Subject: Carriage for our size 20 rail

Hello,

We make profile rail guides for machine builders and need a long, flanged carriage for our size 20 rail. A machine slide is bolted to it. We expect to sell 50,000 a year at a middle price: cost matters, but so does smooth running.

The rail is hardened steel, 20 mm wide and 20.75 mm high. The form of its sides is still open; we will grind what you draw. Mounting follows ISO 12090-1: 30 mm assembled height, 63 mm width, reference edge 21.5 mm from the rail's side, four M6 holes at 53 x 40 mm and two on the centre line, 35 mm apart. Some customers bolt from the rail side with M5 instead. Bellows fix to each end with two M3 screws, 32.5 mm apart and 7.3 mm from the mounting face. Please leave 4 mm free above the machine bed, and stay under 105 mm overall length and 650 g.

It must carry 30,000 N at rest, up, down or sideways, and 350 N m in roll. In service, 3,000 N for 10,000 km is typical, at up to 4 m/s and without play. The machines stand in workshops at 10 to 40 °C, among fine chips, dust and oil. The seals may add no more than 3 N of drag.

Access differs between machines, so an M3 grease nipple must fit at either end or either side, and one greasing point must serve the whole carriage. It ships greased and off the rail. One fitter must be able to slide it on without losing anything from inside.

We have forging, casting, machining, heat treatment, grinding, presswork and plastics moulding in house or nearby, and the usual suppliers of standard parts.

Regards,
Product management, linear guides

# The design

Heights below run from the mounting face, and widths from the rail's centre plane.

## What the load asks of the rows

The load comes from any side, so the rolling contacts should stand at 45 degrees. Two of four rows then carry any one direction. The brief's 30,000 N puts 30,000 / (2 x sin 45°) = 21,200 N on a row. The steel behind the tracks must not yield before the tracks dent, so I size it for 35,200 N, or 24,900 N a row.

Balls suffice. Rollers carry more, but need flat ways ground true to each other and guidance against skew.

| Choice | Result | Verdict |
|---|---|---|
| Two rows, four-point contact | Lever 10 mm: 33,400 N x 10 = 334 N m | Under 350 N m |
| Four rows, contact lines crossing inward | Lever 10 - 3.1 = 6.9 mm: 230 N m | Fails |
| Four rows, lines crossing outward | Lever 10 + 3.1 = 13.1 mm: 438 N m | Chosen |
| 3 mm balls | Rating goes with diameter at a given length: 25,000 N | Fails |
| 3.5 mm balls | 29,200 N | Just fails |
| 4 mm balls | About 33,400 N, estimated by ISO 14728-2 | Chosen |
| 5 mm balls | With turns in proportion, the return bore reaches about 23 mm out; bolt pockets start at 21.4 | No room |

The rail therefore gets two tracks of 2.08 mm radius in each side, for ball centres 6.2 mm apart, with a groove between them whose floor lies 6.2 mm from the centre plane.

## Hard tracks in a tough body

Tracks ground straight into the body would need a surface near 60 HRC beside tapped holes and bending legs. I separate the jobs: a tough steel body, and a hardened insert in each leg, lying in a 90-degree V. Each ball's contact line crosses to the opposite flank of the V and meets it 1.55 mm from mid-height. The seat there runs from 1.20 to 2.05 mm, so the insert has no tendency to tip. Seat pressure is 24,900 / (1.2 x 65.4) = 317 MPa.

The body is 65.6 mm long. The inserts are 65.4 mm long, and the last 1.5 mm of each track opens into a lead-in, which leaves 62.4 mm of track, or 15.6 balls a row.

Lift-off spreads the legs. Their recesses have 1 mm corner radii, and the V root has 1.7 mm. The flanks slope at 45 degrees; square shoulders would add 125 mm² of steel over the 37.6 mm of length outside the bolt pockets, or about 37 g.

## Bringing the balls back

Each circuit returns through a 4.4 mm bore in the leg, 8.2 mm outboard of its loaded row. Drilled from one end, the bore would be 15 diameters deep; from both ends, ordinary drills and reamers reach. The halves may meet slightly out of line, which the 0.4 mm of ball clearance must absorb.

At 4 m/s the balls pass the turns at 2 m/s. Each 0.26 g ball presses outward with 0.00026 x 2² / 0.0041 = 0.25 N, so moulded turns will do. The end cap forms the outer turn, and a scoop that reaches into the rail's groove. A guide frame forms the inner turn.

A circuit holds 38 balls. Its straights and turns have room for 155.9 mm of balls, so 3.9 mm stays free, just under one ball.

## Keeping balls in and chips out

Off the rail, each loaded ball lies between the insert, a strip of the guide frame and a web between the rows. The opening is 3.32 mm for a 4 mm ball. For transport, a plastic arbor with the rail's outline fills the channel. The fitter sets it against the rail end and slides the carriage across.

At each end a steel plate pushes chips aside, 0.6 mm clear of the rail, and a soft lip behind it follows the whole outline. Lips on the guide strips close the long gaps. Their necks are only 0.25 mm thick, to keep drag low.

## Holding plastic on steel

Acetal creeps under a tight screw. The end screws therefore seat a shoulder on the body, and the seal's pads, squeezed 0.4 of 1.99 mm under the heads, press the cap home.

Two dowels 32 mm apart locate the turns. Between steel and acetal, 20 K shifts that distance by about 0.06 mm, and shrinkage scatters it further. One dowel is therefore a diamond that bears only above and below.

## One greasing point

Each cap has a port in its face and one in each side. All three open into a 1.2 mm groove in the cap's inner face, which leads into all four turns. Only the plate is threaded.

## Pieces at 50,000 a year

| Piece | Material | Process and what it asks |
|---|---|---|
| Body | 42CrMo4, 34 HRC | Forged near shape, milled, drilled, recesses broached, hardened, tumbled; mounting face, reference edges and V seats ground. Constant section, round corners |
| Raceway insert, 2 | 100Cr6 | Milled from flat bar, through-hardened, tumbled, flanks and tracks ground. Constant section |
| Guide frame, 2 | Polyester elastomer, 35 Shore D | Injection moulded with slides behind the lips; parted through the turns' axes |
| Holding web, 2 | PBT-GF30 | Injection moulded sideways, so its section needs no draft along the length |
| End cap, 2 | Acetal | Injection moulded lengthwise with two side slides; thick parts cored |
| End seal, 2 | Polyester elastomer, 75 Shore A | Injection moulded, parted at the lip's tip |
| End plate, 2 | Stainless 304, 0.61 mm | Progressive die; round corners, drawn thread collars |
| Transport arbor | Polypropylene | Injection moulded; open trough with draft |

Bought: 152 balls, four shoulder screws 4 x 12 with M3 x 5 threads, five M3 set screws for unused ports, and one M3 funnel nipple. Balls are picked a few micrometres over size, for about 490 N of preload.

## Building it round the arbor

1. Lay the guide frames in the body; push an insert into each, which traps the strips.
2. Stick balls in one end's turns with grease, fit that cap, and plug in the webs.
3. Stand the block on that end, slide in the arbor, and feed the rows.
4. Fill the other turns and fit the second cap.
5. Add seals, plates and screws, then five plugs and, in the last port, the nipple. Grease through it.

## Check against the brief

| Target | Verdict |
|---|---|
| ISO mounting, 63 mm width, 21.5 mm offset | Met: 63 / 2 - 10 = 21.5 mm; height 9.25 + 20.75 = 30 mm; M6 holes at 53 x 40 mm and 35 mm apart |
| M5 from the rail side | Met; threads are drilled 5.3 mm. The centre holes need low heads |
| Bellows threads | Positions met: 2 x 16.25 = 32.5 mm apart, 7.3 mm from the mounting face; strength to be tested |
| 4 mm above the bed | Met: 30 - 25.35 = 4.65 mm |
| Under 105 mm long | Met: 92.0 mm over screw heads and nipple |
| Under 650 g | Met: 550 g, of which the body is about 54 cm³ x 7.85 = 420 g |
| 30,000 N at rest | To be tested; about 33,400 N estimated |
| 350 N m in roll | To be tested; 438 N m from that rating |
| 3,000 N for 10,000 km | To be tested; an estimated dynamic rating of 16,500 N gives 100 x 5.5³ = 16,600 km |
| 4 m/s, no play, smooth running | To be tested |
| 10 to 40 °C, chips, dust and oil | To be tested |
| Seal drag under 3 N | To be tested; 1.3 to 1.8 N estimated |
| Nipple at either end or side, one point for all | Met: six ports, each open to all four circuits |
| Nothing lost off the rail | To be tested |
| Middle price | Not costed; piece and assembly costs must be worked out before release |

Weak spots still open:

- The plate's threads are only 1.36 mm long, in thin collars, so bellows screws want a light hand. A stripping test must set their torque; if that is too low, the collars must grow.
- A hard drop without the arbor may shed balls, as a web that gives 0.85 mm lets one out. The web must be stiffer or, in a wider rail groove, reach further round the balls, unless the buyer agrees to forbid handling without the arbor; the buyer must still be asked.
- Lift-off at 35,200 N on four bolts instead of six brings the body to an estimated 840 MPa, against a yield of about 900. That margin is too thin for an estimate: the stress at the recess corners must be worked out, and the legs thickened if it is too high.
- An insert relies on some 15 balls sharing the load; half the static load at one point would make it yield. How unevenly a bent slide loads them has yet to be calculated; if one point could take that much, the slide's permitted bending must be limited.
- The cap's mould halves shut at about 0.5 degrees beside the rail's way, which invites flash. The toolmaker must confirm that angle or ask for a steeper one.

design.py (build123d, millimetres) builds the pieces and their assembly, and ends with product, the parts list, where each made piece names the folder of its shop programs. Its other words: bodies: what moves as one, the first standing still; joins: how the copies of a body hold; joints: a tree, each at 0 in the pose drawn; holds_by: the pair that keeps a setting, or hand, or load; order: each copy with the way it comes from, and how far; show: about six seconds of the product at work; comes_out: pulls right out; part_of: the larger machine; yearly: how many are made in a year; spec: the ratings, loads, sizes and flows of such a product.

FILE: design.py
"""Flanged ball runner block, size 20, long."""
from math import cos, pi, radians, sin, tan

from build123d import *


# The rail that the channel and seals fit: width and assembled height of ISO 12090-1 size 20; its grooves are the maker's own
RAIL_W, RAIL_H, GUIDE_H = 20, 20.75, 30
RAIL_TOP = GUIDE_H - RAIL_H
RAIL_CHAMFER, WAIST_Y, GROOVE_FLOOR, GROOVE_MOUTH = 0.5, 6.2, 3.4, 3.55  # the rail's side grooves
RAIL_GAP, PLATE_GAP, LIP_GRIP, SEAL_GRIP = 0.3, 0.6, 0.2, 0.25  # caps and plates clear the rail; the lips are drawn free, into it
PLAY, LOOSE, DRAFT = 0.1, 0.2, 0.5  # clearance a side: of a moulding, and where two pieces' tolerances add up

# Four ball circuits in O arrangement
BALL_D, WAY_D, TRACK_R, CONTACT = 4, 4.4, 2.08, 45
MID_Z, ROW, TURN_R = 17, 3.1, 4.1  # the two rows of a leg lie ROW above and below MID_Z
ROW_BALLS, TURN_BALLS = 17, 2
LOAD_Y = RAIL_W / 2
CLEAR_Y, TURN_Y, RETURN_Y = LOAD_Y + RAIL_GAP, LOAD_Y + TURN_R, LOAD_Y + 2 * TURN_R
TRACK_SHIFT = (TRACK_R - BALL_D / 2) * cos(radians(CONTACT))

# Body
BODY_L, BODY_W, BODY_H = 65.6, 63, 25.35
REF_H, SIDE_Y, LEG_Y, CHANNEL_Y, FLANK_ANGLE, EDGE_BREAK = 6.4, 31.2, 20, 10.4, 45, 0.4
END_X, FLANK_Z = BODY_L / 2, BODY_H - (SIDE_Y - LEG_Y) * tan(radians(FLANK_ANGLE))
FLOOR_Z, ROOT_R = 8.6, 1.5  # channel floor, and the radius of its corners
RECESS_Y, RECESS, V_APEX, V_ROOT_R = TURN_Y + PLAY / 2, 7.3, 16.2, 1.7  # seats of guide frame and insert
RECESS_R = 1  # the recesses' round corners, where the legs bend most; the frames' strips are bevelled to clear them
RELIEF_Y, RELIEF_W, RELIEF_DEPTH = 13.5, 14, 0.3  # two reliefs in the mounting face
BOLT_D, BOLT_X, BOLT_Y, BOLT_SINK = 6, 20, 26.5, 6.4  # M6 at 53 x 40, ISO 12090-1 size 20
BOLT_CORE = 5.3  # the M6 threads are drilled wide, so that M5 bolts pass from below
POCKET_W, POCKET_Y, SEAT_Z = 14, 28.4, 7.7
CENTRE_X, CENTRE_BORE, CENTRE_SEAT_Z = 17.5, 10, 5.2  # two counterbored M6 centre holes
RETURN_SINK = 4.8  # lead-in of the return bores and of the turns that face them
M3, SCREW_Y, SCREW_Z, THREAD_DEPTH, TAP_DRILL, DRILL_DEPTH = 3, 11.4, 5.6, 6, 2.5, 8  # end screw holes
DOWEL_Y, DOWEL_Z, DOWEL_HOLE, DOWEL_DEPTH = 16, 7.6, 2.5, 4  # holes for the caps' dowels
FLANGE_HOLES = [(x, y) for x in (-BOLT_X, BOLT_X) for y in (-BOLT_Y, BOLT_Y)]
CENTRE_HOLES = [(-CENTRE_X, 0), (CENTRE_X, 0)]
RETURN_BORES = [(y, MID_Z + z) for y in (-RETURN_Y, RETURN_Y) for z in (-ROW, ROW)]
SCREWS = [(-SCREW_Y, SCREW_Z), (SCREW_Y, SCREW_Z)]
DOWELS = [(-DOWEL_Y, DOWEL_Z), (DOWEL_Y, DOWEL_Z)]

# Raceway insert, guide frame and holding web
INSERT_L, NOSE_Y, BACK_Y, INSERT_HALF, BACK_GROOVE = BODY_L - 2 * PLAY, 9.8, 15.05, 3.3, 0.4
ENTRY_L, ENTRY_DEPTH = 4, 0.02  # the tracks fall away toward their ends
MOUTH_L, MOUTH_DEPTH = 1.5, 0.3  # and end in a funnel that is wider than the turn
TRACKS = [(LOAD_Y - TRACK_SHIFT, side * (ROW + TRACK_SHIFT)) for side in (-1, 1)]
FRAME_HALF, FRAME_RIM, STRIP_HALF = 6.4, 6.2, RECESS - PLAY
LIP_Y, LIP_ROOT, LIP_Z, LIP_NECK, LIP_HEAD = LOAD_Y - LIP_GRIP, 5.9, 7, 0.25, 0.75  # a slanted lip stands on each strip, on a thin neck
NOTCH_Y, HEEL_Y = 11, 11.3  # the notch behind each lip
TAIL_Y, TAIL_Z, TAIL_LEAD, TAIL_SLOT_Z = 11.9, 5.4, 0.4, 4.9  # the lips run on through the caps, on tails that lie in slots
WEB_Y, WEB_L = WAIST_Y + RAIL_GAP, BODY_L - 2 * PLAY
TENON_Y, TENON_W, TENON_H, TENON_L, TENON_LEAD = 7.9, 1, 1.8, 2.6, 0.2  # the web's ends sit in the caps
GATE_ROOM = 0.7  # each socket is so much deeper than its tenon, to take the web's gate vestige

# End plate and end seal; x runs from the body's end face
SHEET, PLATE_X, TAB_Y = 0.61, 12, 21.7
PLATE_BACK, BEND_R = PLATE_X - SHEET, SHEET
BEND_Y = TAB_Y - SHEET - BEND_R
PORT_X, PORT_Z, PORT_TAB_W = 7, 3.35, 4.5  # M3 ports for a DIN 3405 nipple
PORT_Z0, PORT_Z1 = PORT_Z - PORT_TAB_W / 2, PORT_Z + PORT_TAB_W / 2
LATCH_Z0, LATCH_Z1, LATCH_X0, LATCH_X1, LATCH_R0, LATCH_R1 = 9.5, 20.1, 6.2, 8.9, 1, 1.8
WINDOW_X, WINDOW_Y, WINDOW_Z, WINDOW_H = 9.7, 19.6, 16.6, 3.9
PLATE_Y, PLATE_TOP, LOBE_Z, CORNER_R, COLLAR_H = 19.4, 23.5, 0.5, 0.4, 0.75  # the plate's face and its collars
FIXINGS = [(-16.25, 7.3), (16.25, 7.3)]  # M3 threads for wipers and bellows
FACE_THREADS = [(0, PORT_Z), *FIXINGS]
FACE = Plane.YZ.offset(PLATE_X).location
SIDE_PORTS = [Location((PORT_X, side * TAB_Y, PORT_Z), (-side * 90, 0, 0)) for side in (-1, 1)]
# The seal's slanted lip: its two faces as (x, gap to the rail) at root and tip, and the width of the groove behind it
SEAL_X, GROOVE_X, WIPER_X, GROOVE_W = 9.8, 10.4, 11.2, 0.6
WIPER_FACE, WIPER_BACK = [(SEAL_X, 0.55), (WIPER_X, -SEAL_GRIP)], [(GROOVE_X, 0.9), (WIPER_X, 0.15)]
PAD_D, PAD_H, DAM_T = 8.6, 0.4, 0.4  # the seal's pads under the screws, and its dams
COLLAR_D = M3 + SHEET
# The plate's lower edge, and its opening that scrapes the rail, as (y, z, corner radius)
SCRAPE_Y, TONGUE_Y, TONGUE_ROOT, TONGUE_TIP, TONGUE_R, OPENING_R = LOAD_Y + PLATE_GAP, WAIST_Y + PLATE_GAP, 4.5, 2.8, 0.6, 1.2
STEP_Y, STEP_R = 8.7, 1.2  # the tongue's step into the rail's ball tracks
PLATE_LOBE = [(3, LOBE_Z, 2), (6, PORT_Z0, 2)]
PLATE_TONGUE = [(SCRAPE_Y, TONGUE_ROOT, CORNER_R), (STEP_Y, TONGUE_ROOT, STEP_R), (STEP_Y, TONGUE_TIP, CORNER_R), (TONGUE_Y, TONGUE_TIP, TONGUE_R)]
PLATE_OPENING = [(SCRAPE_Y, PLATE_TOP, CORNER_R), *[(y, MID_Z + z, r) for y, z, r in PLATE_TONGUE],
                 *[(y, MID_Z - z, r) for y, z, r in reversed(PLATE_TONGUE)], (SCRAPE_Y, RAIL_TOP - PLATE_GAP, OPENING_R)]

# End cap
CAP_L, CAP_Y, CAP_BOTTOM, CAP_TOP, CAP_CHAMFER, RIM_END_Y, NOTCH_X = 12.2, 21.7, 0.3, 25.3, 1.3, 12.4, 10.4
TAB_SEAT_Y = TAB_Y - SHEET - PLAY
RIM_Y, RIM_Z = 19.9, 23.7  # recess for seal and plate
DOWEL_D, DOWEL_L, DOWEL_LEAD = DOWEL_HOLE - PLAY / 2, 2.5, 0.3  # a round dowel registers the turns on the body
DIAMOND_D, DIAMOND_W, DIAMOND_ANGLE = DOWEL_HOLE - PLAY, 1.8, 30  # a diamond dowel keeps the cap from turning about it
BARB_H, BARB_LAND, ARM_ROOT, ARM_SLOT = 0.35, 0.3, 13, 1  # latch barbs, on arms that lie under the tabs
CAP_WALL, CORE_X, CORE_R = 1.4, 2.4, 0.6  # coring
CORE_AT, CORE_SIZE = (4.9, 4.6), (4, 5.4)  # core pockets in the bridge
PORT_DEPTH, FIXING_HOLE = 5.2, 3.4  # only the plate is threaded; the cap's holes behind it are plain
FEED_Y, FEED_Z, FEED_D, GREASE_Y, GREASE_Z, GREASE_W = 15.9, 2.7, 2, 18, 2, 1.2  # grease passages

# Bought parts
SHOULDER_D, SHOULDER_L, SCREW_L, HEAD_D, HEAD_H, SCREW_KEY = 4, PLATE_X, 5, 7, 0.8, 2
SCREW_HOLE = SHOULDER_D + 2 * PLAY
PLUG_L, PLUG_KEY, KEY_DEPTH = 5, 1.5, 1.5
NIPPLE_AF, NIPPLE_H, NIPPLE_L, NIPPLE_BORE, FUNNEL_D = 5, 1.6, 5, 1.2, 3.6

# Transport arbor
ARBOR_L, ARBOR_TOP, ARBOR_WALL, RIB_T, RIB_PITCH, RIB_COUNT, RIB_Z = 91, 23.2, 1.3, 1.1, 18, 4, 20.8
ARBOR_Y, ARBOR_BOTTOM = LOAD_Y - PLAY, RAIL_TOP + PLAY  # under the rail's size, so that it can't jam between the balls
HOLLOW_Y, HOLLOW_W, HOLLOW_DEPTH, HOLLOW_DRAFT = 7, 2.2, 2, 5  # two grooves core out its underside

ON_BASE = (Align.CENTER, Align.CENTER, Align.MIN)


def mirrored(half):
    """A whole outline from its +y half."""
    return [*half, *[(-y, *rest) for y, *rest in reversed(half)]]


def rounded(corners):
    """A polygon from (u, v) or (u, v, corner radius)."""
    with BuildSketch() as sketch:
        Polygon(*[corner[:2] for corner in corners], align=None)
        for u, v, radius in (corner for corner in corners if len(corner) == 3):
            fillet(sketch.vertices().sort_by_distance((u, v))[0], radius)
    return sketch.sketch


def rail_section(gap=0):
    """The rail's outline in (y, z), grown by gap."""
    with BuildSketch() as rail:
        Polygon(*mirrored([(LOAD_Y - RAIL_CHAMFER, RAIL_TOP), (LOAD_Y, RAIL_TOP + RAIL_CHAMFER), (LOAD_Y, MID_Z - GROOVE_MOUTH),
                           (WAIST_Y, MID_Z - GROOVE_FLOOR), (WAIST_Y, MID_Z + GROOVE_FLOOR), (LOAD_Y, MID_Z + GROOVE_MOUTH),
                           (LOAD_Y, GUIDE_H)]), align=None)
        with Locations((0, MID_Z)), GridLocations(2 * (LOAD_Y + TRACK_SHIFT), 2 * (ROW - TRACK_SHIFT), 2, 2):
            Circle(TRACK_R, mode=Mode.SUBTRACT)
        if gap:
            offset(amount=gap, kind=Kind.INTERSECTION)
    return rail.sketch


def rail_room(*stations):
    """The room round the rail, through stations of (x, gap)."""
    with BuildPart() as room:
        for x, gap in stations:
            with BuildSketch(Plane.YZ.offset(x)):
                add(rail_section(gap))
        loft(ruled=True)
    return room.part


def make_body():
    mouth = V_APEX - RECESS_Y
    with BuildPart() as body:
        with BuildSketch(Plane.YZ):
            add(rounded(mirrored([
                (BODY_W / 2 - EDGE_BREAK, 0), (BODY_W / 2, EDGE_BREAK), (BODY_W / 2, REF_H), (SIDE_Y, REF_H), (SIDE_Y, FLANK_Z),
                (LEG_Y, BODY_H), (CHANNEL_Y, BODY_H), (CHANNEL_Y, FLOOR_Z, ROOT_R)])))
            # Recesses for the guide frames, with the V seats of the inserts
            add(rounded(mirrored([(RECESS_Y, MID_Z - RECESS, RECESS_R), (RECESS_Y, MID_Z - mouth), (V_APEX, MID_Z, V_ROOT_R),
                                  (RECESS_Y, MID_Z + mouth), (RECESS_Y, MID_Z + RECESS, RECESS_R)])), mode=Mode.SUBTRACT)
            with GridLocations(2 * RELIEF_Y, 0, 2, 1):
                Rectangle(RELIEF_W, 2 * RELIEF_DEPTH, mode=Mode.SUBTRACT)
        extrude(amount=END_X, both=True)
        # Bolt pockets, open toward the sides
        with BuildSketch(Plane.XY.offset(SEAT_Z)):
            with GridLocations(2 * BOLT_X, 2 * POCKET_Y + POCKET_W, 2, 2):
                SlotCenterToCenter(POCKET_W, POCKET_W, rotation=90)
        extrude(amount=BODY_H, mode=Mode.SUBTRACT)
        # Mounting holes
        with Locations((0, 0, CENTRE_SEAT_Z)), Locations(*CENTRE_HOLES):
            Cylinder(CENTRE_BORE / 2, FLOOR_Z, align=ON_BASE, mode=Mode.SUBTRACT)
        with Locations(Rot(180, 0, 0)), Locations(*FLANGE_HOLES, *CENTRE_HOLES):
            CounterSinkHole(BOLT_D / 2, BOLT_SINK / 2, FLOOR_Z, 90)
        with Locations((0, 0, SEAT_Z)), Locations(*FLANGE_HOLES):
            CounterSinkHole(BOLT_D / 2, BOLT_SINK / 2, SEAT_Z, 90)
        # Return bores, end screw holes and dowel holes
        ends = [Plane((side * END_X, 0, 0), (0, side, 0), (side, 0, 0)) for side in (-1, 1)]
        with Locations(*ends), Locations(*RETURN_BORES):
            CounterSinkHole(WAY_D / 2, RETURN_SINK / 2, END_X, 90)
        with Locations(*ends), Locations(*SCREWS):
            Hole(M3 / 2, THREAD_DEPTH)
            Hole(TAP_DRILL / 2, DRILL_DEPTH)
        with Locations(*ends), Locations(*DOWELS):
            Hole(DOWEL_HOLE / 2, DOWEL_DEPTH)
    return body.part


def track_profile():
    """(radius, x) along a ground ball track."""
    end = INSERT_L / 2
    half = [(TRACK_R, end - ENTRY_L), (TRACK_R + ENTRY_DEPTH, end - MOUTH_L), (TRACK_R + MOUTH_DEPTH, end)]
    return [*[(r, -x) for r, x in reversed(half)], *half]


def make_insert():
    """The hardened raceway of one leg: two tracks in front, a 90 degree V behind. z = 0 lies between the rows."""
    with BuildPart() as insert:
        with BuildSketch(Plane.YZ):
            Polygon((NOSE_Y, 0), (BACK_Y - BACK_GROOVE, 0), (BACK_Y, BACK_GROOVE), (BACK_Y, V_APEX - BACK_Y),
                    (V_APEX - INSERT_HALF, INSERT_HALF), (NOSE_Y, INSERT_HALF), align=None)
            mirror(about=Plane.XZ)
        extrude(amount=INSERT_L / 2, both=True)
        for y, z in TRACKS:
            with BuildSketch(Plane((0, y, z))):
                Polygon((INSERT_L / 2, 0), (-INSERT_L / 2, 0), *[(x, -r) for r, x in track_profile()], align=None)
            revolve(axis=Axis((0, y, z), (1, 0, 0)), mode=Mode.SUBTRACT)
    return insert.part


def turn(play, ways):
    """Half a spool about z. With the ball ways subtracted it is the inner turn; with them added, the outer turn's room."""
    with BuildPart() as spool:
        with BuildSketch(Plane.YZ):
            Polygon((0, -FRAME_HALF - play), (TURN_R + play, -FRAME_RIM - play), (TURN_R + play, FRAME_RIM + play),
                    (0, FRAME_HALF + play), align=None)
            with GridLocations(0, 2 * ROW, 1, 2), Locations((TURN_R, 0)):
                Circle(WAY_D / 2, mode=ways)
        revolve(axis=-Axis.Z, revolution_arc=180)
    return spool.part


def make_frame():
    """Two guide strips with sealing lips, joined by the inner turns. z = 0 lies between the rows."""
    inner_turn, edge, top = turn(0, Mode.SUBTRACT), INSERT_HALF + PLAY, STRIP_HALF - PLAY
    with BuildPart() as frame:
        with Locations((END_X, TURN_Y)):
            add(inner_turn)
        # The outer flanges clear the rail and the lips
        with BuildSketch(Plane.YZ.offset(END_X)):
            Polygon((WEB_Y, ROW), (CLEAR_Y, ROW), (CLEAR_Y, TAIL_Z), (TAIL_Y, TAIL_Z), (TAIL_Y, RECESS), (WEB_Y, RECESS), align=None)
            mirror(about=Plane.XZ)
        extrude(amount=TURN_R, both=True, mode=Mode.SUBTRACT)
        mirror(about=Plane.YZ)
        # Each strip has a wedge that hooks behind the insert, and a jaw that reaches over the balls
        with BuildSketch(Plane.YZ):
            Polygon((CLEAR_Y, edge), (V_APEX - INSERT_HALF, edge), (TURN_Y, V_APEX - TURN_Y + PLAY), (TURN_Y, STRIP_HALF - RECESS_R),
                    (TURN_Y - RECESS_R, STRIP_HALF), (TAIL_Y, top), (TAIL_Y, TAIL_Z), (CLEAR_Y, TAIL_Z), align=None)
            with Locations((LOAD_Y, ROW)):
                Circle(WAY_D / 2, mode=Mode.SUBTRACT)
            mirror(about=Plane.XZ)
        extrude(amount=END_X, both=True)
        # The lips run from end seal to end seal
        with BuildSketch(Plane.YZ):
            Polygon((CLEAR_Y, TAIL_Z), (TAIL_Y, TAIL_Z), (TAIL_Y, top), (HEEL_Y, top), (NOTCH_Y, LIP_ROOT), (CLEAR_Y + LIP_NECK, LIP_ROOT),
                    (LIP_Y + LIP_HEAD, LIP_Z), (LIP_Y, LIP_Z), (CLEAR_Y, LIP_ROOT), align=None)
            mirror(about=Plane.XZ)
        extrude(amount=END_X + SEAL_X - PLAY, both=True)
        tips = frame.edges().filter_by(Axis.Z).filter_by_position(Axis.Y, TAIL_Y - PLAY, TURN_Y).group_by(Axis.X)
        chamfer(tips[0] + tips[-1], TAIL_LEAD)
    return frame.part


def make_web():
    """The bar between the two rows of a leg, which keeps the balls in off the rail. z = 0 lies between the rows."""
    with BuildPart() as web:
        with BuildSketch(Plane.YZ):
            with Locations((WEB_Y, 0)):
                Rectangle(NOSE_Y - PLAY - WEB_Y, 2 * ROW, align=(Align.MIN, Align.CENTER))
            with Locations((LOAD_Y, -ROW), (LOAD_Y, ROW)):
                Circle(WAY_D / 2, mode=Mode.SUBTRACT)
        extrude(amount=WEB_L / 2, both=True)
        with Locations((0, TENON_Y)):
            Box(WEB_L + 2 * TENON_L, TENON_W, TENON_H)
        tips = web.edges().group_by(Axis.X)
        chamfer(tips[0] + tips[-1], TENON_LEAD)
    return web.part


def tab_outlines():
    """The plate's latch tab and port tab in (x, z)."""
    with BuildSketch() as tabs:
        add(rounded([(LATCH_X0, LATCH_Z0, LATCH_R0), (PLATE_X, LATCH_Z0), (PLATE_X, LATCH_Z1), (LATCH_X1, LATCH_Z1, LATCH_R1)]))
        with Locations((PORT_X, PORT_Z)):
            Circle(PORT_TAB_W / 2)
            Rectangle(PLATE_X - PORT_X, PORT_TAB_W, align=(Align.MIN, Align.CENTER))
    return tabs.sketch


def seal_outline(side, play, bottom, top):
    """The seal, or the recess for it, in (y, z)."""
    return rounded(mirrored([(side, bottom), (side, RIM_Z - play, CORNER_R), (RIM_END_Y - play, RIM_Z - play), (RIM_END_Y - play, top)]))


def cap_rail_room():
    """The rail's way through the cap, with the slots for the frames' tails."""
    rail = rail_room((0, RAIL_GAP), (CAP_L, RAIL_GAP + CAP_L * tan(radians(DRAFT))))
    with BuildPart() as room:
        with BuildSketch(Plane.YZ):
            with Locations((0, MID_Z)), GridLocations(2 * LOAD_Y, RECESS + TAIL_SLOT_Z, 2, 2):
                Rectangle(2 * (TAIL_Y + PLAY / 2 - LOAD_Y), RECESS - TAIL_SLOT_Z)
        extrude(amount=SEAL_X, taper=-DRAFT)
        add(rail)
    return room.part


def cap_inner_rooms():
    """What lies open toward the body: the outer turns, the webs' sockets, and the grease way from the three ports into the turns."""
    outer_turn, low = turn(PLAY, Mode.ADD), GREASE_Z - GREASE_W / 2
    with BuildPart() as rooms:
        with Locations((0, -TURN_Y, MID_Z), (0, TURN_Y, MID_Z)):
            add(outer_turn)
        with Locations(Plane.YZ), Locations(*RETURN_BORES):
            Cone(RETURN_SINK / 2, BALL_D / 2, BALL_D / 4, align=ON_BASE)
        with Locations(Plane.YZ), Locations((-TENON_Y, MID_Z), (TENON_Y, MID_Z)):
            Box(TENON_W + PLAY, TENON_H + PLAY, TENON_L + GATE_ROOM, align=ON_BASE)
        with BuildSketch(Plane.YZ):
            Polygon(*mirrored([(GREASE_Y + GREASE_W, low), (GREASE_Y + GREASE_W, MID_Z + ROW), (GREASE_Y, MID_Z + ROW),
                               (GREASE_Y, low + GREASE_W)]), align=None)
        extrude(amount=GREASE_W)
        with BuildSketch(Plane.YZ):
            with Locations((-FEED_Y, FEED_Z), (FEED_Y, FEED_Z)):
                Circle(FEED_D / 2)
        extrude(amount=PORT_X, taper=DRAFT)
    return rooms.part


def cap_side_ports():
    """Plain bores behind the port tabs; their taper closes on the thread of plug or nipple."""
    with BuildPart() as ports:
        with BuildSketch(Plane.XZ.offset(RIM_Y)):
            with Locations((PORT_X, PORT_Z)):
                Circle(M3 / 2)
        extrude(amount=-PORT_DEPTH, taper=DRAFT)
        mirror(about=Plane.XZ)
    return ports.part


def cap_cores():
    """Pockets behind the seal that even out the cap's walls. Those in the legs end on a wall round the turns."""
    nose, inner, outer = WEB_Y + CAP_WALL, TAIL_Y + CAP_WALL, RIM_Y - PLAY
    low, high = MID_Z - FRAME_HALF, RIM_Z - CAP_WALL
    with BuildPart() as cores:
        with BuildSketch(Plane.YZ.offset(SEAL_X)):
            add(rounded([(inner, low, CORE_R), (outer, low, CORE_R), (outer, high, CORE_R), (inner, high, CORE_R), (inner, MID_Z + ROW),
                         (nose, MID_Z + CAP_WALL, CORE_R), (nose, MID_Z - CAP_WALL, CORE_R), (inner, MID_Z - ROW)]))
            with Locations(CORE_AT):
                RectangleRounded(*CORE_SIZE, CORE_R)
        extrude(amount=CORE_X - SEAL_X, taper=2 * DRAFT)
        with Locations((0, TURN_Y, MID_Z)):
            Cylinder(TURN_R + WAY_D / 2 + CAP_WALL, 2 * RECESS, mode=Mode.SUBTRACT)
        mirror(about=Plane.XZ)
    return cores.part

def make_cap():
    """Outer turns and scoops of the four circuits, grease ports, a round and a diamond dowel."""
    rooms = [cap_rail_room(), cap_inner_rooms(), cap_side_ports(), cap_cores()]
    with BuildPart() as cap:
        with BuildSketch(Plane.YZ):
            Polygon(*mirrored([(CAP_Y, CAP_BOTTOM), (CAP_Y, CAP_TOP - CAP_CHAMFER), (CAP_Y - CAP_CHAMFER, CAP_TOP)]), align=None)
        extrude(amount=CAP_L, taper=DRAFT)
        with BuildSketch(Plane.YZ):
            for at, diameter in zip(DOWELS, (DOWEL_D, DIAMOND_D)):
                with Locations(at):
                    Circle(diameter / 2)
        extrude(amount=-DOWEL_L)
        chamfer(cap.edges().group_by(Axis.X)[0], DOWEL_LEAD)
        # The diamond bears only above and below, so that the dowels' distance may vary with shrinkage and heat
        point = DIAMOND_W / 2 / tan(radians(DIAMOND_ANGLE))
        with BuildSketch(Plane.YZ), Locations(DOWELS[1]):
            Circle(DOWEL_HOLE / 2)
            Polygon((DIAMOND_W / 2, 0), (0, point), (-DIAMOND_W / 2, 0), (0, -point), align=None, mode=Mode.SUBTRACT)
        extrude(amount=-DOWEL_L, mode=Mode.SUBTRACT)
        # Recess for seal and plate
        with BuildSketch(Plane.YZ.offset(SEAL_X)):
            add(seal_outline(RIM_Y, 0, 0, GUIDE_H))
        extrude(amount=CAP_L, mode=Mode.SUBTRACT)
        for room in rooms:
            add(room, mode=Mode.SUBTRACT)
        # The rim is notched for the plate's tabs, down to the edge: a foot under the port tab is too thin to mould
        with BuildSketch(Plane.YZ.offset(NOTCH_X)):
            with GridLocations(2 * CAP_Y, 0, 2, 1):
                Rectangle(2 * (CAP_Y - PLATE_Y), 2 * (LATCH_Z1 + LOOSE))
        extrude(amount=CAP_L, mode=Mode.SUBTRACT)
        for side in (-1, 1):
            # Sunk seats for the tabs
            with BuildSketch(Plane.XZ.offset(side * TAB_SEAT_Y)):
                add(tab_outlines())
                offset(amount=LOOSE, kind=Kind.INTERSECTION)
            extrude(amount=side * 2 * SHEET, mode=Mode.SUBTRACT)
            # A slot that the port tab's collar slides along
            with BuildSketch(Plane.XZ.offset(side * RIM_Y)):
                SlotCenterPoint((CAP_L, PORT_Z), (PORT_X, PORT_Z), COLLAR_D + 2 * LOOSE)
            extrude(amount=side * CAP_L, mode=Mode.SUBTRACT)
        # Under each latch tab an L-shaped slot frees a spring arm, whose ramped barb catches in the tab's window
        catch, tip, barb_half = WINDOW_X + PLAY, PLATE_BACK - PLAY, WINDOW_H / 2 - PLAY - LOOSE
        arm_end = WINDOW_Z + barb_half
        for side in (-1, 1):
            with BuildSketch(Plane.XZ.offset(side * PLATE_Y)):
                Polygon((catch - ARM_SLOT, ARM_ROOT), (catch, ARM_ROOT), (catch, arm_end), (CAP_L, arm_end), (CAP_L, arm_end + ARM_SLOT),
                        (catch - ARM_SLOT, arm_end + ARM_SLOT), align=None)
            extrude(amount=side * CAP_L, mode=Mode.SUBTRACT)
        with BuildSketch(Plane.XY.offset(LATCH_Z0)):
            Polygon((catch, RIM_Y), (tip, RIM_Y), (tip, BEND_Y), (PLATE_BACK - BEND_R, TAB_SEAT_Y), (catch, TAB_SEAT_Y), align=None)
            mirror(about=Plane.XZ)
        extrude(amount=arm_end - LATCH_Z0)
        with BuildSketch(Plane.XY.offset(WINDOW_Z)):
            Polygon((catch, RIM_Y), (tip, RIM_Y), (tip, TAB_SEAT_Y - BARB_H / 2), (catch + BARB_LAND, TAB_SEAT_Y + BARB_H),
                    (catch, TAB_SEAT_Y + BARB_H), align=None)
            mirror(about=Plane.XZ)
        extrude(amount=barb_half, both=True)
        # Screw holes and the end port go through; the holes behind the fixing threads are blind
        with BuildSketch(Plane.YZ.offset(SEAL_X)):
            with Locations(*SCREWS):
                Circle(SCREW_HOLE / 2 + PLAY)
            with Locations((0, PORT_Z)):
                Circle(M3 / 2)
        extrude(amount=-SEAL_X, taper=DRAFT, mode=Mode.SUBTRACT)
        with BuildSketch(Plane.YZ.offset(SEAL_X)):
            with Locations(*FIXINGS):
                Circle(FIXING_HOLE / 2)
        extrude(amount=CORE_X - SEAL_X, taper=DRAFT, mode=Mode.SUBTRACT)
    return cap.part


def groove_outline():
    """The outer wall of the groove behind the seal's lip, in (y, z)."""
    with BuildSketch() as outline:
        add(rail_section(WIPER_BACK[0][1]))
        offset(amount=GROOVE_W)
    return outline.sketch


def seal_groove():
    """The room behind the seal's lip, and in front of its tip."""
    lip = rail_room(*WIPER_BACK)
    with BuildPart() as groove:
        with BuildSketch(Plane.YZ.offset(GROOVE_X)):
            add(groove_outline())
        extrude(amount=PLATE_BACK - GROOVE_X)
        add(lip, mode=Mode.SUBTRACT)
    return groove.part


def make_seal():
    """Wiper between cap and plate. Its thin lip follows the rail's outline and slants outward."""
    opening, groove = rail_room(*WIPER_FACE), seal_groove()
    with BuildPart() as seal:
        with BuildSketch(Plane.YZ.offset(SEAL_X)):
            add(seal_outline(PLATE_Y, PLAY, CAP_BOTTOM, CAP_TOP))
        extrude(amount=PLATE_BACK - SEAL_X)
        # Two pads, drawn free: squeezed under the screw heads, they are the springs that hold the cap on the body
        with BuildSketch(Plane.YZ.offset(SEAL_X)):
            with Locations(*SCREWS):
                Circle(PAD_D / 2)
            add(groove_outline(), mode=Mode.SUBTRACT)
        extrude(amount=-PAD_H)
        with BuildSketch(Plane.YZ.offset(PLATE_BACK)):
            with Locations(*SCREWS):
                Circle(SCREW_HOLE / 2)
            with Locations(*FACE_THREADS):
                Circle(COLLAR_D / 2)
        extrude(amount=-PLATE_BACK, mode=Mode.SUBTRACT)
        add(opening, mode=Mode.SUBTRACT)
        # Dams shut the wedge under the lip where the frames' outer lips end
        with BuildSketch(Plane.XY.offset(MID_Z + LIP_Z)):
            Polygon((SEAL_X, LOAD_Y), (WIPER_X, LOAD_Y), (SEAL_X, HEEL_Y), align=None)
            mirror(about=Plane.XZ)
        extrude(amount=DAM_T / 2, both=True)
        add(groove, mode=Mode.SUBTRACT)
    return seal.part


def make_plate():
    """Scraper plate with five M3 threads, and a latch tab and a port tab folded round each side of the cap."""
    with BuildPart() as plate:
        # A channel, cut to the tabs' outlines
        with BuildSketch():
            with Locations((PLATE_X, 0)):
                RectangleRounded(2 * PLATE_X, 2 * TAB_Y, BEND_R + SHEET, align=(Align.MAX, Align.CENTER))
            offset(amount=-SHEET, mode=Mode.SUBTRACT)
            Rectangle(3 * PLATE_X, 2 * BEND_Y, mode=Mode.SUBTRACT)
        extrude(amount=PLATE_TOP)
        with BuildSketch(Plane.XZ):
            add(tab_outlines())
        extrude(amount=CAP_Y, both=True, mode=Mode.INTERSECT)
        # The face between the bends
        with BuildSketch(Plane.YZ.offset(PLATE_BACK)):
            add(rounded(mirrored([
                *PLATE_LOBE, (BEND_Y, PORT_Z0), (BEND_Y, PORT_Z1), (PLATE_Y, PORT_Z1, CORNER_R), (PLATE_Y, LATCH_Z0, CORNER_R),
                (BEND_Y, LATCH_Z0), (BEND_Y, LATCH_Z1), (PLATE_Y, LATCH_Z1, CORNER_R), (PLATE_Y, PLATE_TOP, CORNER_R), *PLATE_OPENING])))
        extrude(amount=SHEET)
        with BuildSketch(Plane.YZ.offset(WINDOW_X)):
            with Locations((0, WINDOW_Z)), GridLocations(2 * CAP_Y, 0, 2, 1):
                Rectangle(2 * (CAP_Y - WINDOW_Y), WINDOW_H)
        extrude(amount=CAP_L, mode=Mode.SUBTRACT)
        # Drawn thread collars and screw holes
        with Locations(*SIDE_PORTS, *[FACE * Pos(*at) for at in FACE_THREADS]):
            with Locations((0, 0, -SHEET - COLLAR_H)):
                Cylinder(COLLAR_D / 2, COLLAR_H, align=ON_BASE)
            Hole(M3 / 2, SHEET + COLLAR_H)
        with Locations(FACE), Locations(*SCREWS):
            Hole(SCREW_HOLE / 2, SHEET)
    return plate.part


def arbor_envelope():
    """The arbor's length, with draft on its ends."""
    with BuildPart() as envelope:
        with BuildSketch(Plane.XY.offset(ARBOR_TOP)):
            Rectangle(ARBOR_L, BODY_W)
        extrude(amount=ARBOR_BOTTOM - ARBOR_TOP, taper=2 * DRAFT)
    return envelope.part


def make_arbor():
    """A ribbed trough with the outline of the rail's head."""
    envelope, brim, waist, floor = arbor_envelope(), ARBOR_Y - ARBOR_WALL, WAIST_Y - PLAY - ARBOR_WALL, ARBOR_BOTTOM + ARBOR_WALL
    sag, length = ARBOR_TOP - RIB_Z, ARBOR_L - 2 * ARBOR_WALL
    with BuildPart() as bays:
        with BuildSketch(Plane.YZ):
            Polygon(*mirrored([(waist - (RIB_Z - floor) * tan(radians(2 * DRAFT)), floor), (waist, RIB_Z), (brim, ARBOR_TOP)]), align=None)
        extrude(amount=ARBOR_L / 2, both=True)
        # Cross ribs, and a spine in each end bay
        with BuildSketch(Plane.XY.offset(ARBOR_TOP)):
            Rectangle(length, RAIL_W)
            with GridLocations(RIB_PITCH, 0, RIB_COUNT, 1):
                Rectangle(RIB_T, RAIL_W, mode=Mode.SUBTRACT)
            with GridLocations(RIB_COUNT * RIB_PITCH, 0, 2, 1):
                Rectangle(RIB_PITCH, RIB_T, mode=Mode.SUBTRACT)
        extrude(amount=floor - ARBOR_TOP, taper=DRAFT, mode=Mode.INTERSECT)
    with BuildPart() as arbor:
        with BuildSketch(Plane.YZ):
            add(rail_section(-PLAY))
        extrude(amount=ARBOR_L, both=True)
        add(envelope, mode=Mode.INTERSECT)
        add(bays.part, mode=Mode.SUBTRACT)
        with BuildSketch(Plane.XY.offset(ARBOR_BOTTOM)):
            with GridLocations(0, 2 * HOLLOW_Y, 1, 2):
                SlotOverall(length - ARBOR_WALL, HOLLOW_W)
        extrude(amount=HOLLOW_DEPTH, taper=HOLLOW_DRAFT, mode=Mode.SUBTRACT)
        # Ribs and end walls dip toward the middle
        with BuildSketch(Plane.YZ):
            with Locations((0, RIB_Z)):
                Circle((brim**2 + sag**2) / (2 * sag), align=(Align.CENTER, Align.MIN))
        extrude(amount=ARBOR_L, both=True, mode=Mode.SUBTRACT)
    return arbor.part


def make_ball():
    with BuildPart() as ball:
        Sphere(BALL_D / 2)
    return ball.part


def make_screw():
    with BuildPart() as screw:
        Cylinder(HEAD_D / 2, HEAD_H, align=ON_BASE)
        with Locations((0, 0, -SHOULDER_L)):
            Cylinder(SHOULDER_D / 2, SHOULDER_L, align=ON_BASE)
        with Locations((0, 0, -SHOULDER_L - SCREW_L)):
            Cylinder(M3 / 2, SCREW_L, align=ON_BASE)
        with BuildSketch(Plane.XY.offset(HEAD_H)):
            RegularPolygon(SCREW_KEY / 2, 6, major_radius=False)
        extrude(amount=-KEY_DEPTH, mode=Mode.SUBTRACT)
    return screw.part


def make_plug():
    with BuildPart() as plug:
        with Locations((0, 0, -PLUG_L)):
            Cylinder(M3 / 2, PLUG_L, align=ON_BASE)
        with BuildSketch():
            RegularPolygon(PLUG_KEY / 2, 6, major_radius=False)
        extrude(amount=-KEY_DEPTH, mode=Mode.SUBTRACT)
    return plug.part


def make_nipple():
    with BuildPart() as nipple:
        with BuildSketch():
            RegularPolygon(NIPPLE_AF / 2, 6, major_radius=False)
        extrude(amount=NIPPLE_H)
        with Locations((0, 0, -NIPPLE_L)):
            Cylinder(M3 / 2, NIPPLE_L, align=ON_BASE)
        with Locations((0, 0, NIPPLE_H)):
            CounterSinkHole(NIPPLE_BORE / 2, FUNNEL_D / 2, NIPPLE_H + NIPPLE_L, 120)
    return nipple.part


# Where the copies lie: the two ends and the two legs are alike, turned half round
ENDS = [Location((-END_X, 0, 0), (0, 0, 180)), Location((END_X, 0, 0))]
LEGS = [Location((0, 0, MID_Z), (0, 0, 180)), Location((0, 0, MID_Z))]
TURN_ANGLES = [pi * (k + 1) / (TURN_BALLS + 1) for k in range(TURN_BALLS)]
TURN_PLACES = [end * Pos(TURN_R * sin(a), y + TURN_R * cos(a), MID_Z + z)
               for end in ENDS for a in TURN_ANGLES for y in (-TURN_Y, TURN_Y) for z in (-ROW, ROW)]
ROW_PLACES = [Pos(BODY_L * k / (ROW_BALLS - 1) - END_X, y, MID_Z + z)
              for k in range(ROW_BALLS) for y in (-RETURN_Y, -LOAD_Y, LOAD_Y, RETURN_Y) for z in (-ROW, ROW)]

if __name__ == "__main__":
    insert, frame, cap, seal, plate = make_insert(), make_frame(), make_cap(), make_seal(), make_plate()
    web, ball, screw, plug = make_web(), make_ball(), make_screw(), make_plug()
    assembly = Compound(children=[
        Location() * make_body(),  # Body-1
        *[leg * insert for leg in LEGS],  # Raceway insert
        *[leg * frame for leg in LEGS],  # Guide frame
        *[leg * web for leg in LEGS],  # Holding web
        *[end * cap for end in ENDS],  # End cap
        *[end * seal for end in ENDS],  # End seal
        *[end * plate for end in ENDS],  # End plate
        *[end * FACE * Pos(*at) * screw for end in ENDS for at in SCREWS],  # End screw
        *[end * port * plug for end in ENDS for port in SIDE_PORTS],  # Port plug
        ENDS[0] * FACE * Pos(0, PORT_Z) * plug,  # Port plug-5
        ENDS[1] * FACE * Pos(0, PORT_Z) * make_nipple(),  # Grease nipple-1
        *[place * ball for place in TURN_PLACES + ROW_PLACES],  # Ball
        Location() * make_arbor(),  # Transport arbor-1
    ])


def put(piece, numbers, way, travel):
    return {"put": [f"{piece}-{n}" for n in numbers], "from": way, "travel": travel}


def feed(first, last, at_once, way, travel):
    return [put("Ball", range(n + 1, n + at_once + 1), way, travel) for n in range(first, last, at_once)]


def m3_shank(length, start=0):
    return [{"male": True, "d": M3, "pitch": 0.5, "from": [0, 0, -start], "to": [0, 0, -start - length]}]


LEFT, RIGHT, CIRCUITS, IN_TURNS = [-1, 0, 0], [1, 0, 0], len(RETURN_BORES), len(TURN_PLACES)
ARBOR_OUT = ARBOR_L / 2 + END_X + PLATE_BACK  # where the arbor leaves the last seal
STATIC_RATING = 35200
product = {
    "name": "Flanged ball runner block, size 20, long",
    "yearly": 50000,
    "part_of": "machine slide on a profile rail",
    "pieces": {
        # Its bare steel is oiled with the finished block, before packing
        "Body": {"folder": "body", "material": "alloy steel 42CrMo4", "finish": "steel"},
        "Raceway insert": {"folder": "insert", "material": "bearing steel 100Cr6", "finish": "steel"},
        "Guide frame": {"folder": "frame", "material": "TPE", "finish": "black plastic"},  # polyester elastomer of 35 Shore D
        "Holding web": {"folder": "web", "material": "PBT-GF30", "finish": "black plastic"},
        "End cap": {"folder": "cap", "material": "acetal (POM)", "finish": "black plastic"},
        "End seal": {"folder": "seal", "material": "TPE", "finish": "black plastic"},  # soft polyester elastomer of 75 Shore A
        "End plate": {"folder": "plate", "material": "stainless steel 304", "finish": "stainless steel"},
        "Transport arbor": {"folder": "arbor", "material": "PP", "finish": "black plastic"},
        # Balls are picked by grade, a few micrometres over size on the rail, for 490 N of preload; drawn at size
        "Ball": {"bought": f"BALL {BALL_D}"},
        # Set flush in the plate's thread, with sealant that locks it and fills its thread in the cap's bore
        "Port plug": {"bought": f"ISO4026 M3x{PLUG_L}", "material": "stainless steel 304", "finish": "stainless steel"},
        # Tightened to 1 N m, with its shoulder on the steel body; the shoulder's length sets the squeeze of the seal's pad
        "End screw": {"bought": f"ultra-low-head shoulder screw {SHOULDER_D}x{SHOULDER_L}, M3x{SCREW_L}", "material": "steel",
                      "finish": "blackened steel", "grams": 1.6, "threads": m3_shank(SCREW_L, SHOULDER_L)},
        "Grease nipple": {"bought": "funnel grease nipple DIN 3405-A M3", "material": "steel", "finish": "zinc steel", "grams": 0.5,
                          "threads": m3_shank(NIPPLE_L)},
    },
    "bodies": {"block": ["Body-1"], "arbor": ["Transport arbor-1"]},
    "joins": [["End plate-1", "End cap-1", "snap"], ["End plate-2", "End cap-2", "snap"]],
    "joints": [{"name": "travel", "type": "slide", "on": "block", "moves": "arbor", "at": [0, 0, MID_Z], "axis": RIGHT,
                "range": [-ARBOR_OUT, ARBOR_OUT], "comes_out": True, "holds_by": ["End seal-1", "Transport arbor-1"]}],
    # Grease holds the balls on the open turns, and the block stands on end while the rows are fed in round the arbor
    "order": [
        {"put": ["Body-1"]},
        *[{"put": [f"{piece}-{n}"], "path": [[0, -side * 7, 0], [0, 0, BODY_H]]}
          for piece in ("Guide frame", "Raceway insert") for n, side in ((1, -1), (2, 1))],
        *feed(0, IN_TURNS // 2, CIRCUITS, LEFT, 10),
        put("End cap", [1], LEFT, 15),
        put("Holding web", [1, 2], RIGHT, 85),
        put("Transport arbor", [1], RIGHT, 95),
        *feed(IN_TURNS, IN_TURNS + len(ROW_PLACES), 2 * CIRCUITS, RIGHT, 85),
        *feed(IN_TURNS // 2, IN_TURNS, CIRCUITS, RIGHT, 15),
        put("End cap", [2], RIGHT, 50),
        put("End seal", [1], LEFT, 15), put("End plate", [1], LEFT, 10), put("End screw", [1, 2], LEFT, 20),
        put("End seal", [2], RIGHT, 15), put("End plate", [2], RIGHT, 10), put("End screw", [3, 4], RIGHT, 20),
        put("Port plug", [2, 3], [0, -1, 0], 10), put("Port plug", [1, 4], [0, 1, 0], 10), put("Port plug", [5], LEFT, 10),
        put("Grease nipple", [1], RIGHT, 10),
    ],
    "show": [{"move": {"travel": 50}, "seconds": 1.5}, {"move": {"travel": -50}, "seconds": 3}, {"move": {"travel": 0}, "seconds": 1.5}],
    "spec": {
        "size": [2 * (END_X + PLATE_X) + HEAD_H + NIPPLE_H, BODY_W, BODY_H], "grams": 550, "mates": [["Body-1", "M6"], ["End plate-1", "M3"]],
        "loads": [{"on": "Raceway insert-2", "newtons": round(STATIC_RATING / 2 / sin(radians(CONTACT))), "way": [0, 1, -1]}],
    },
}
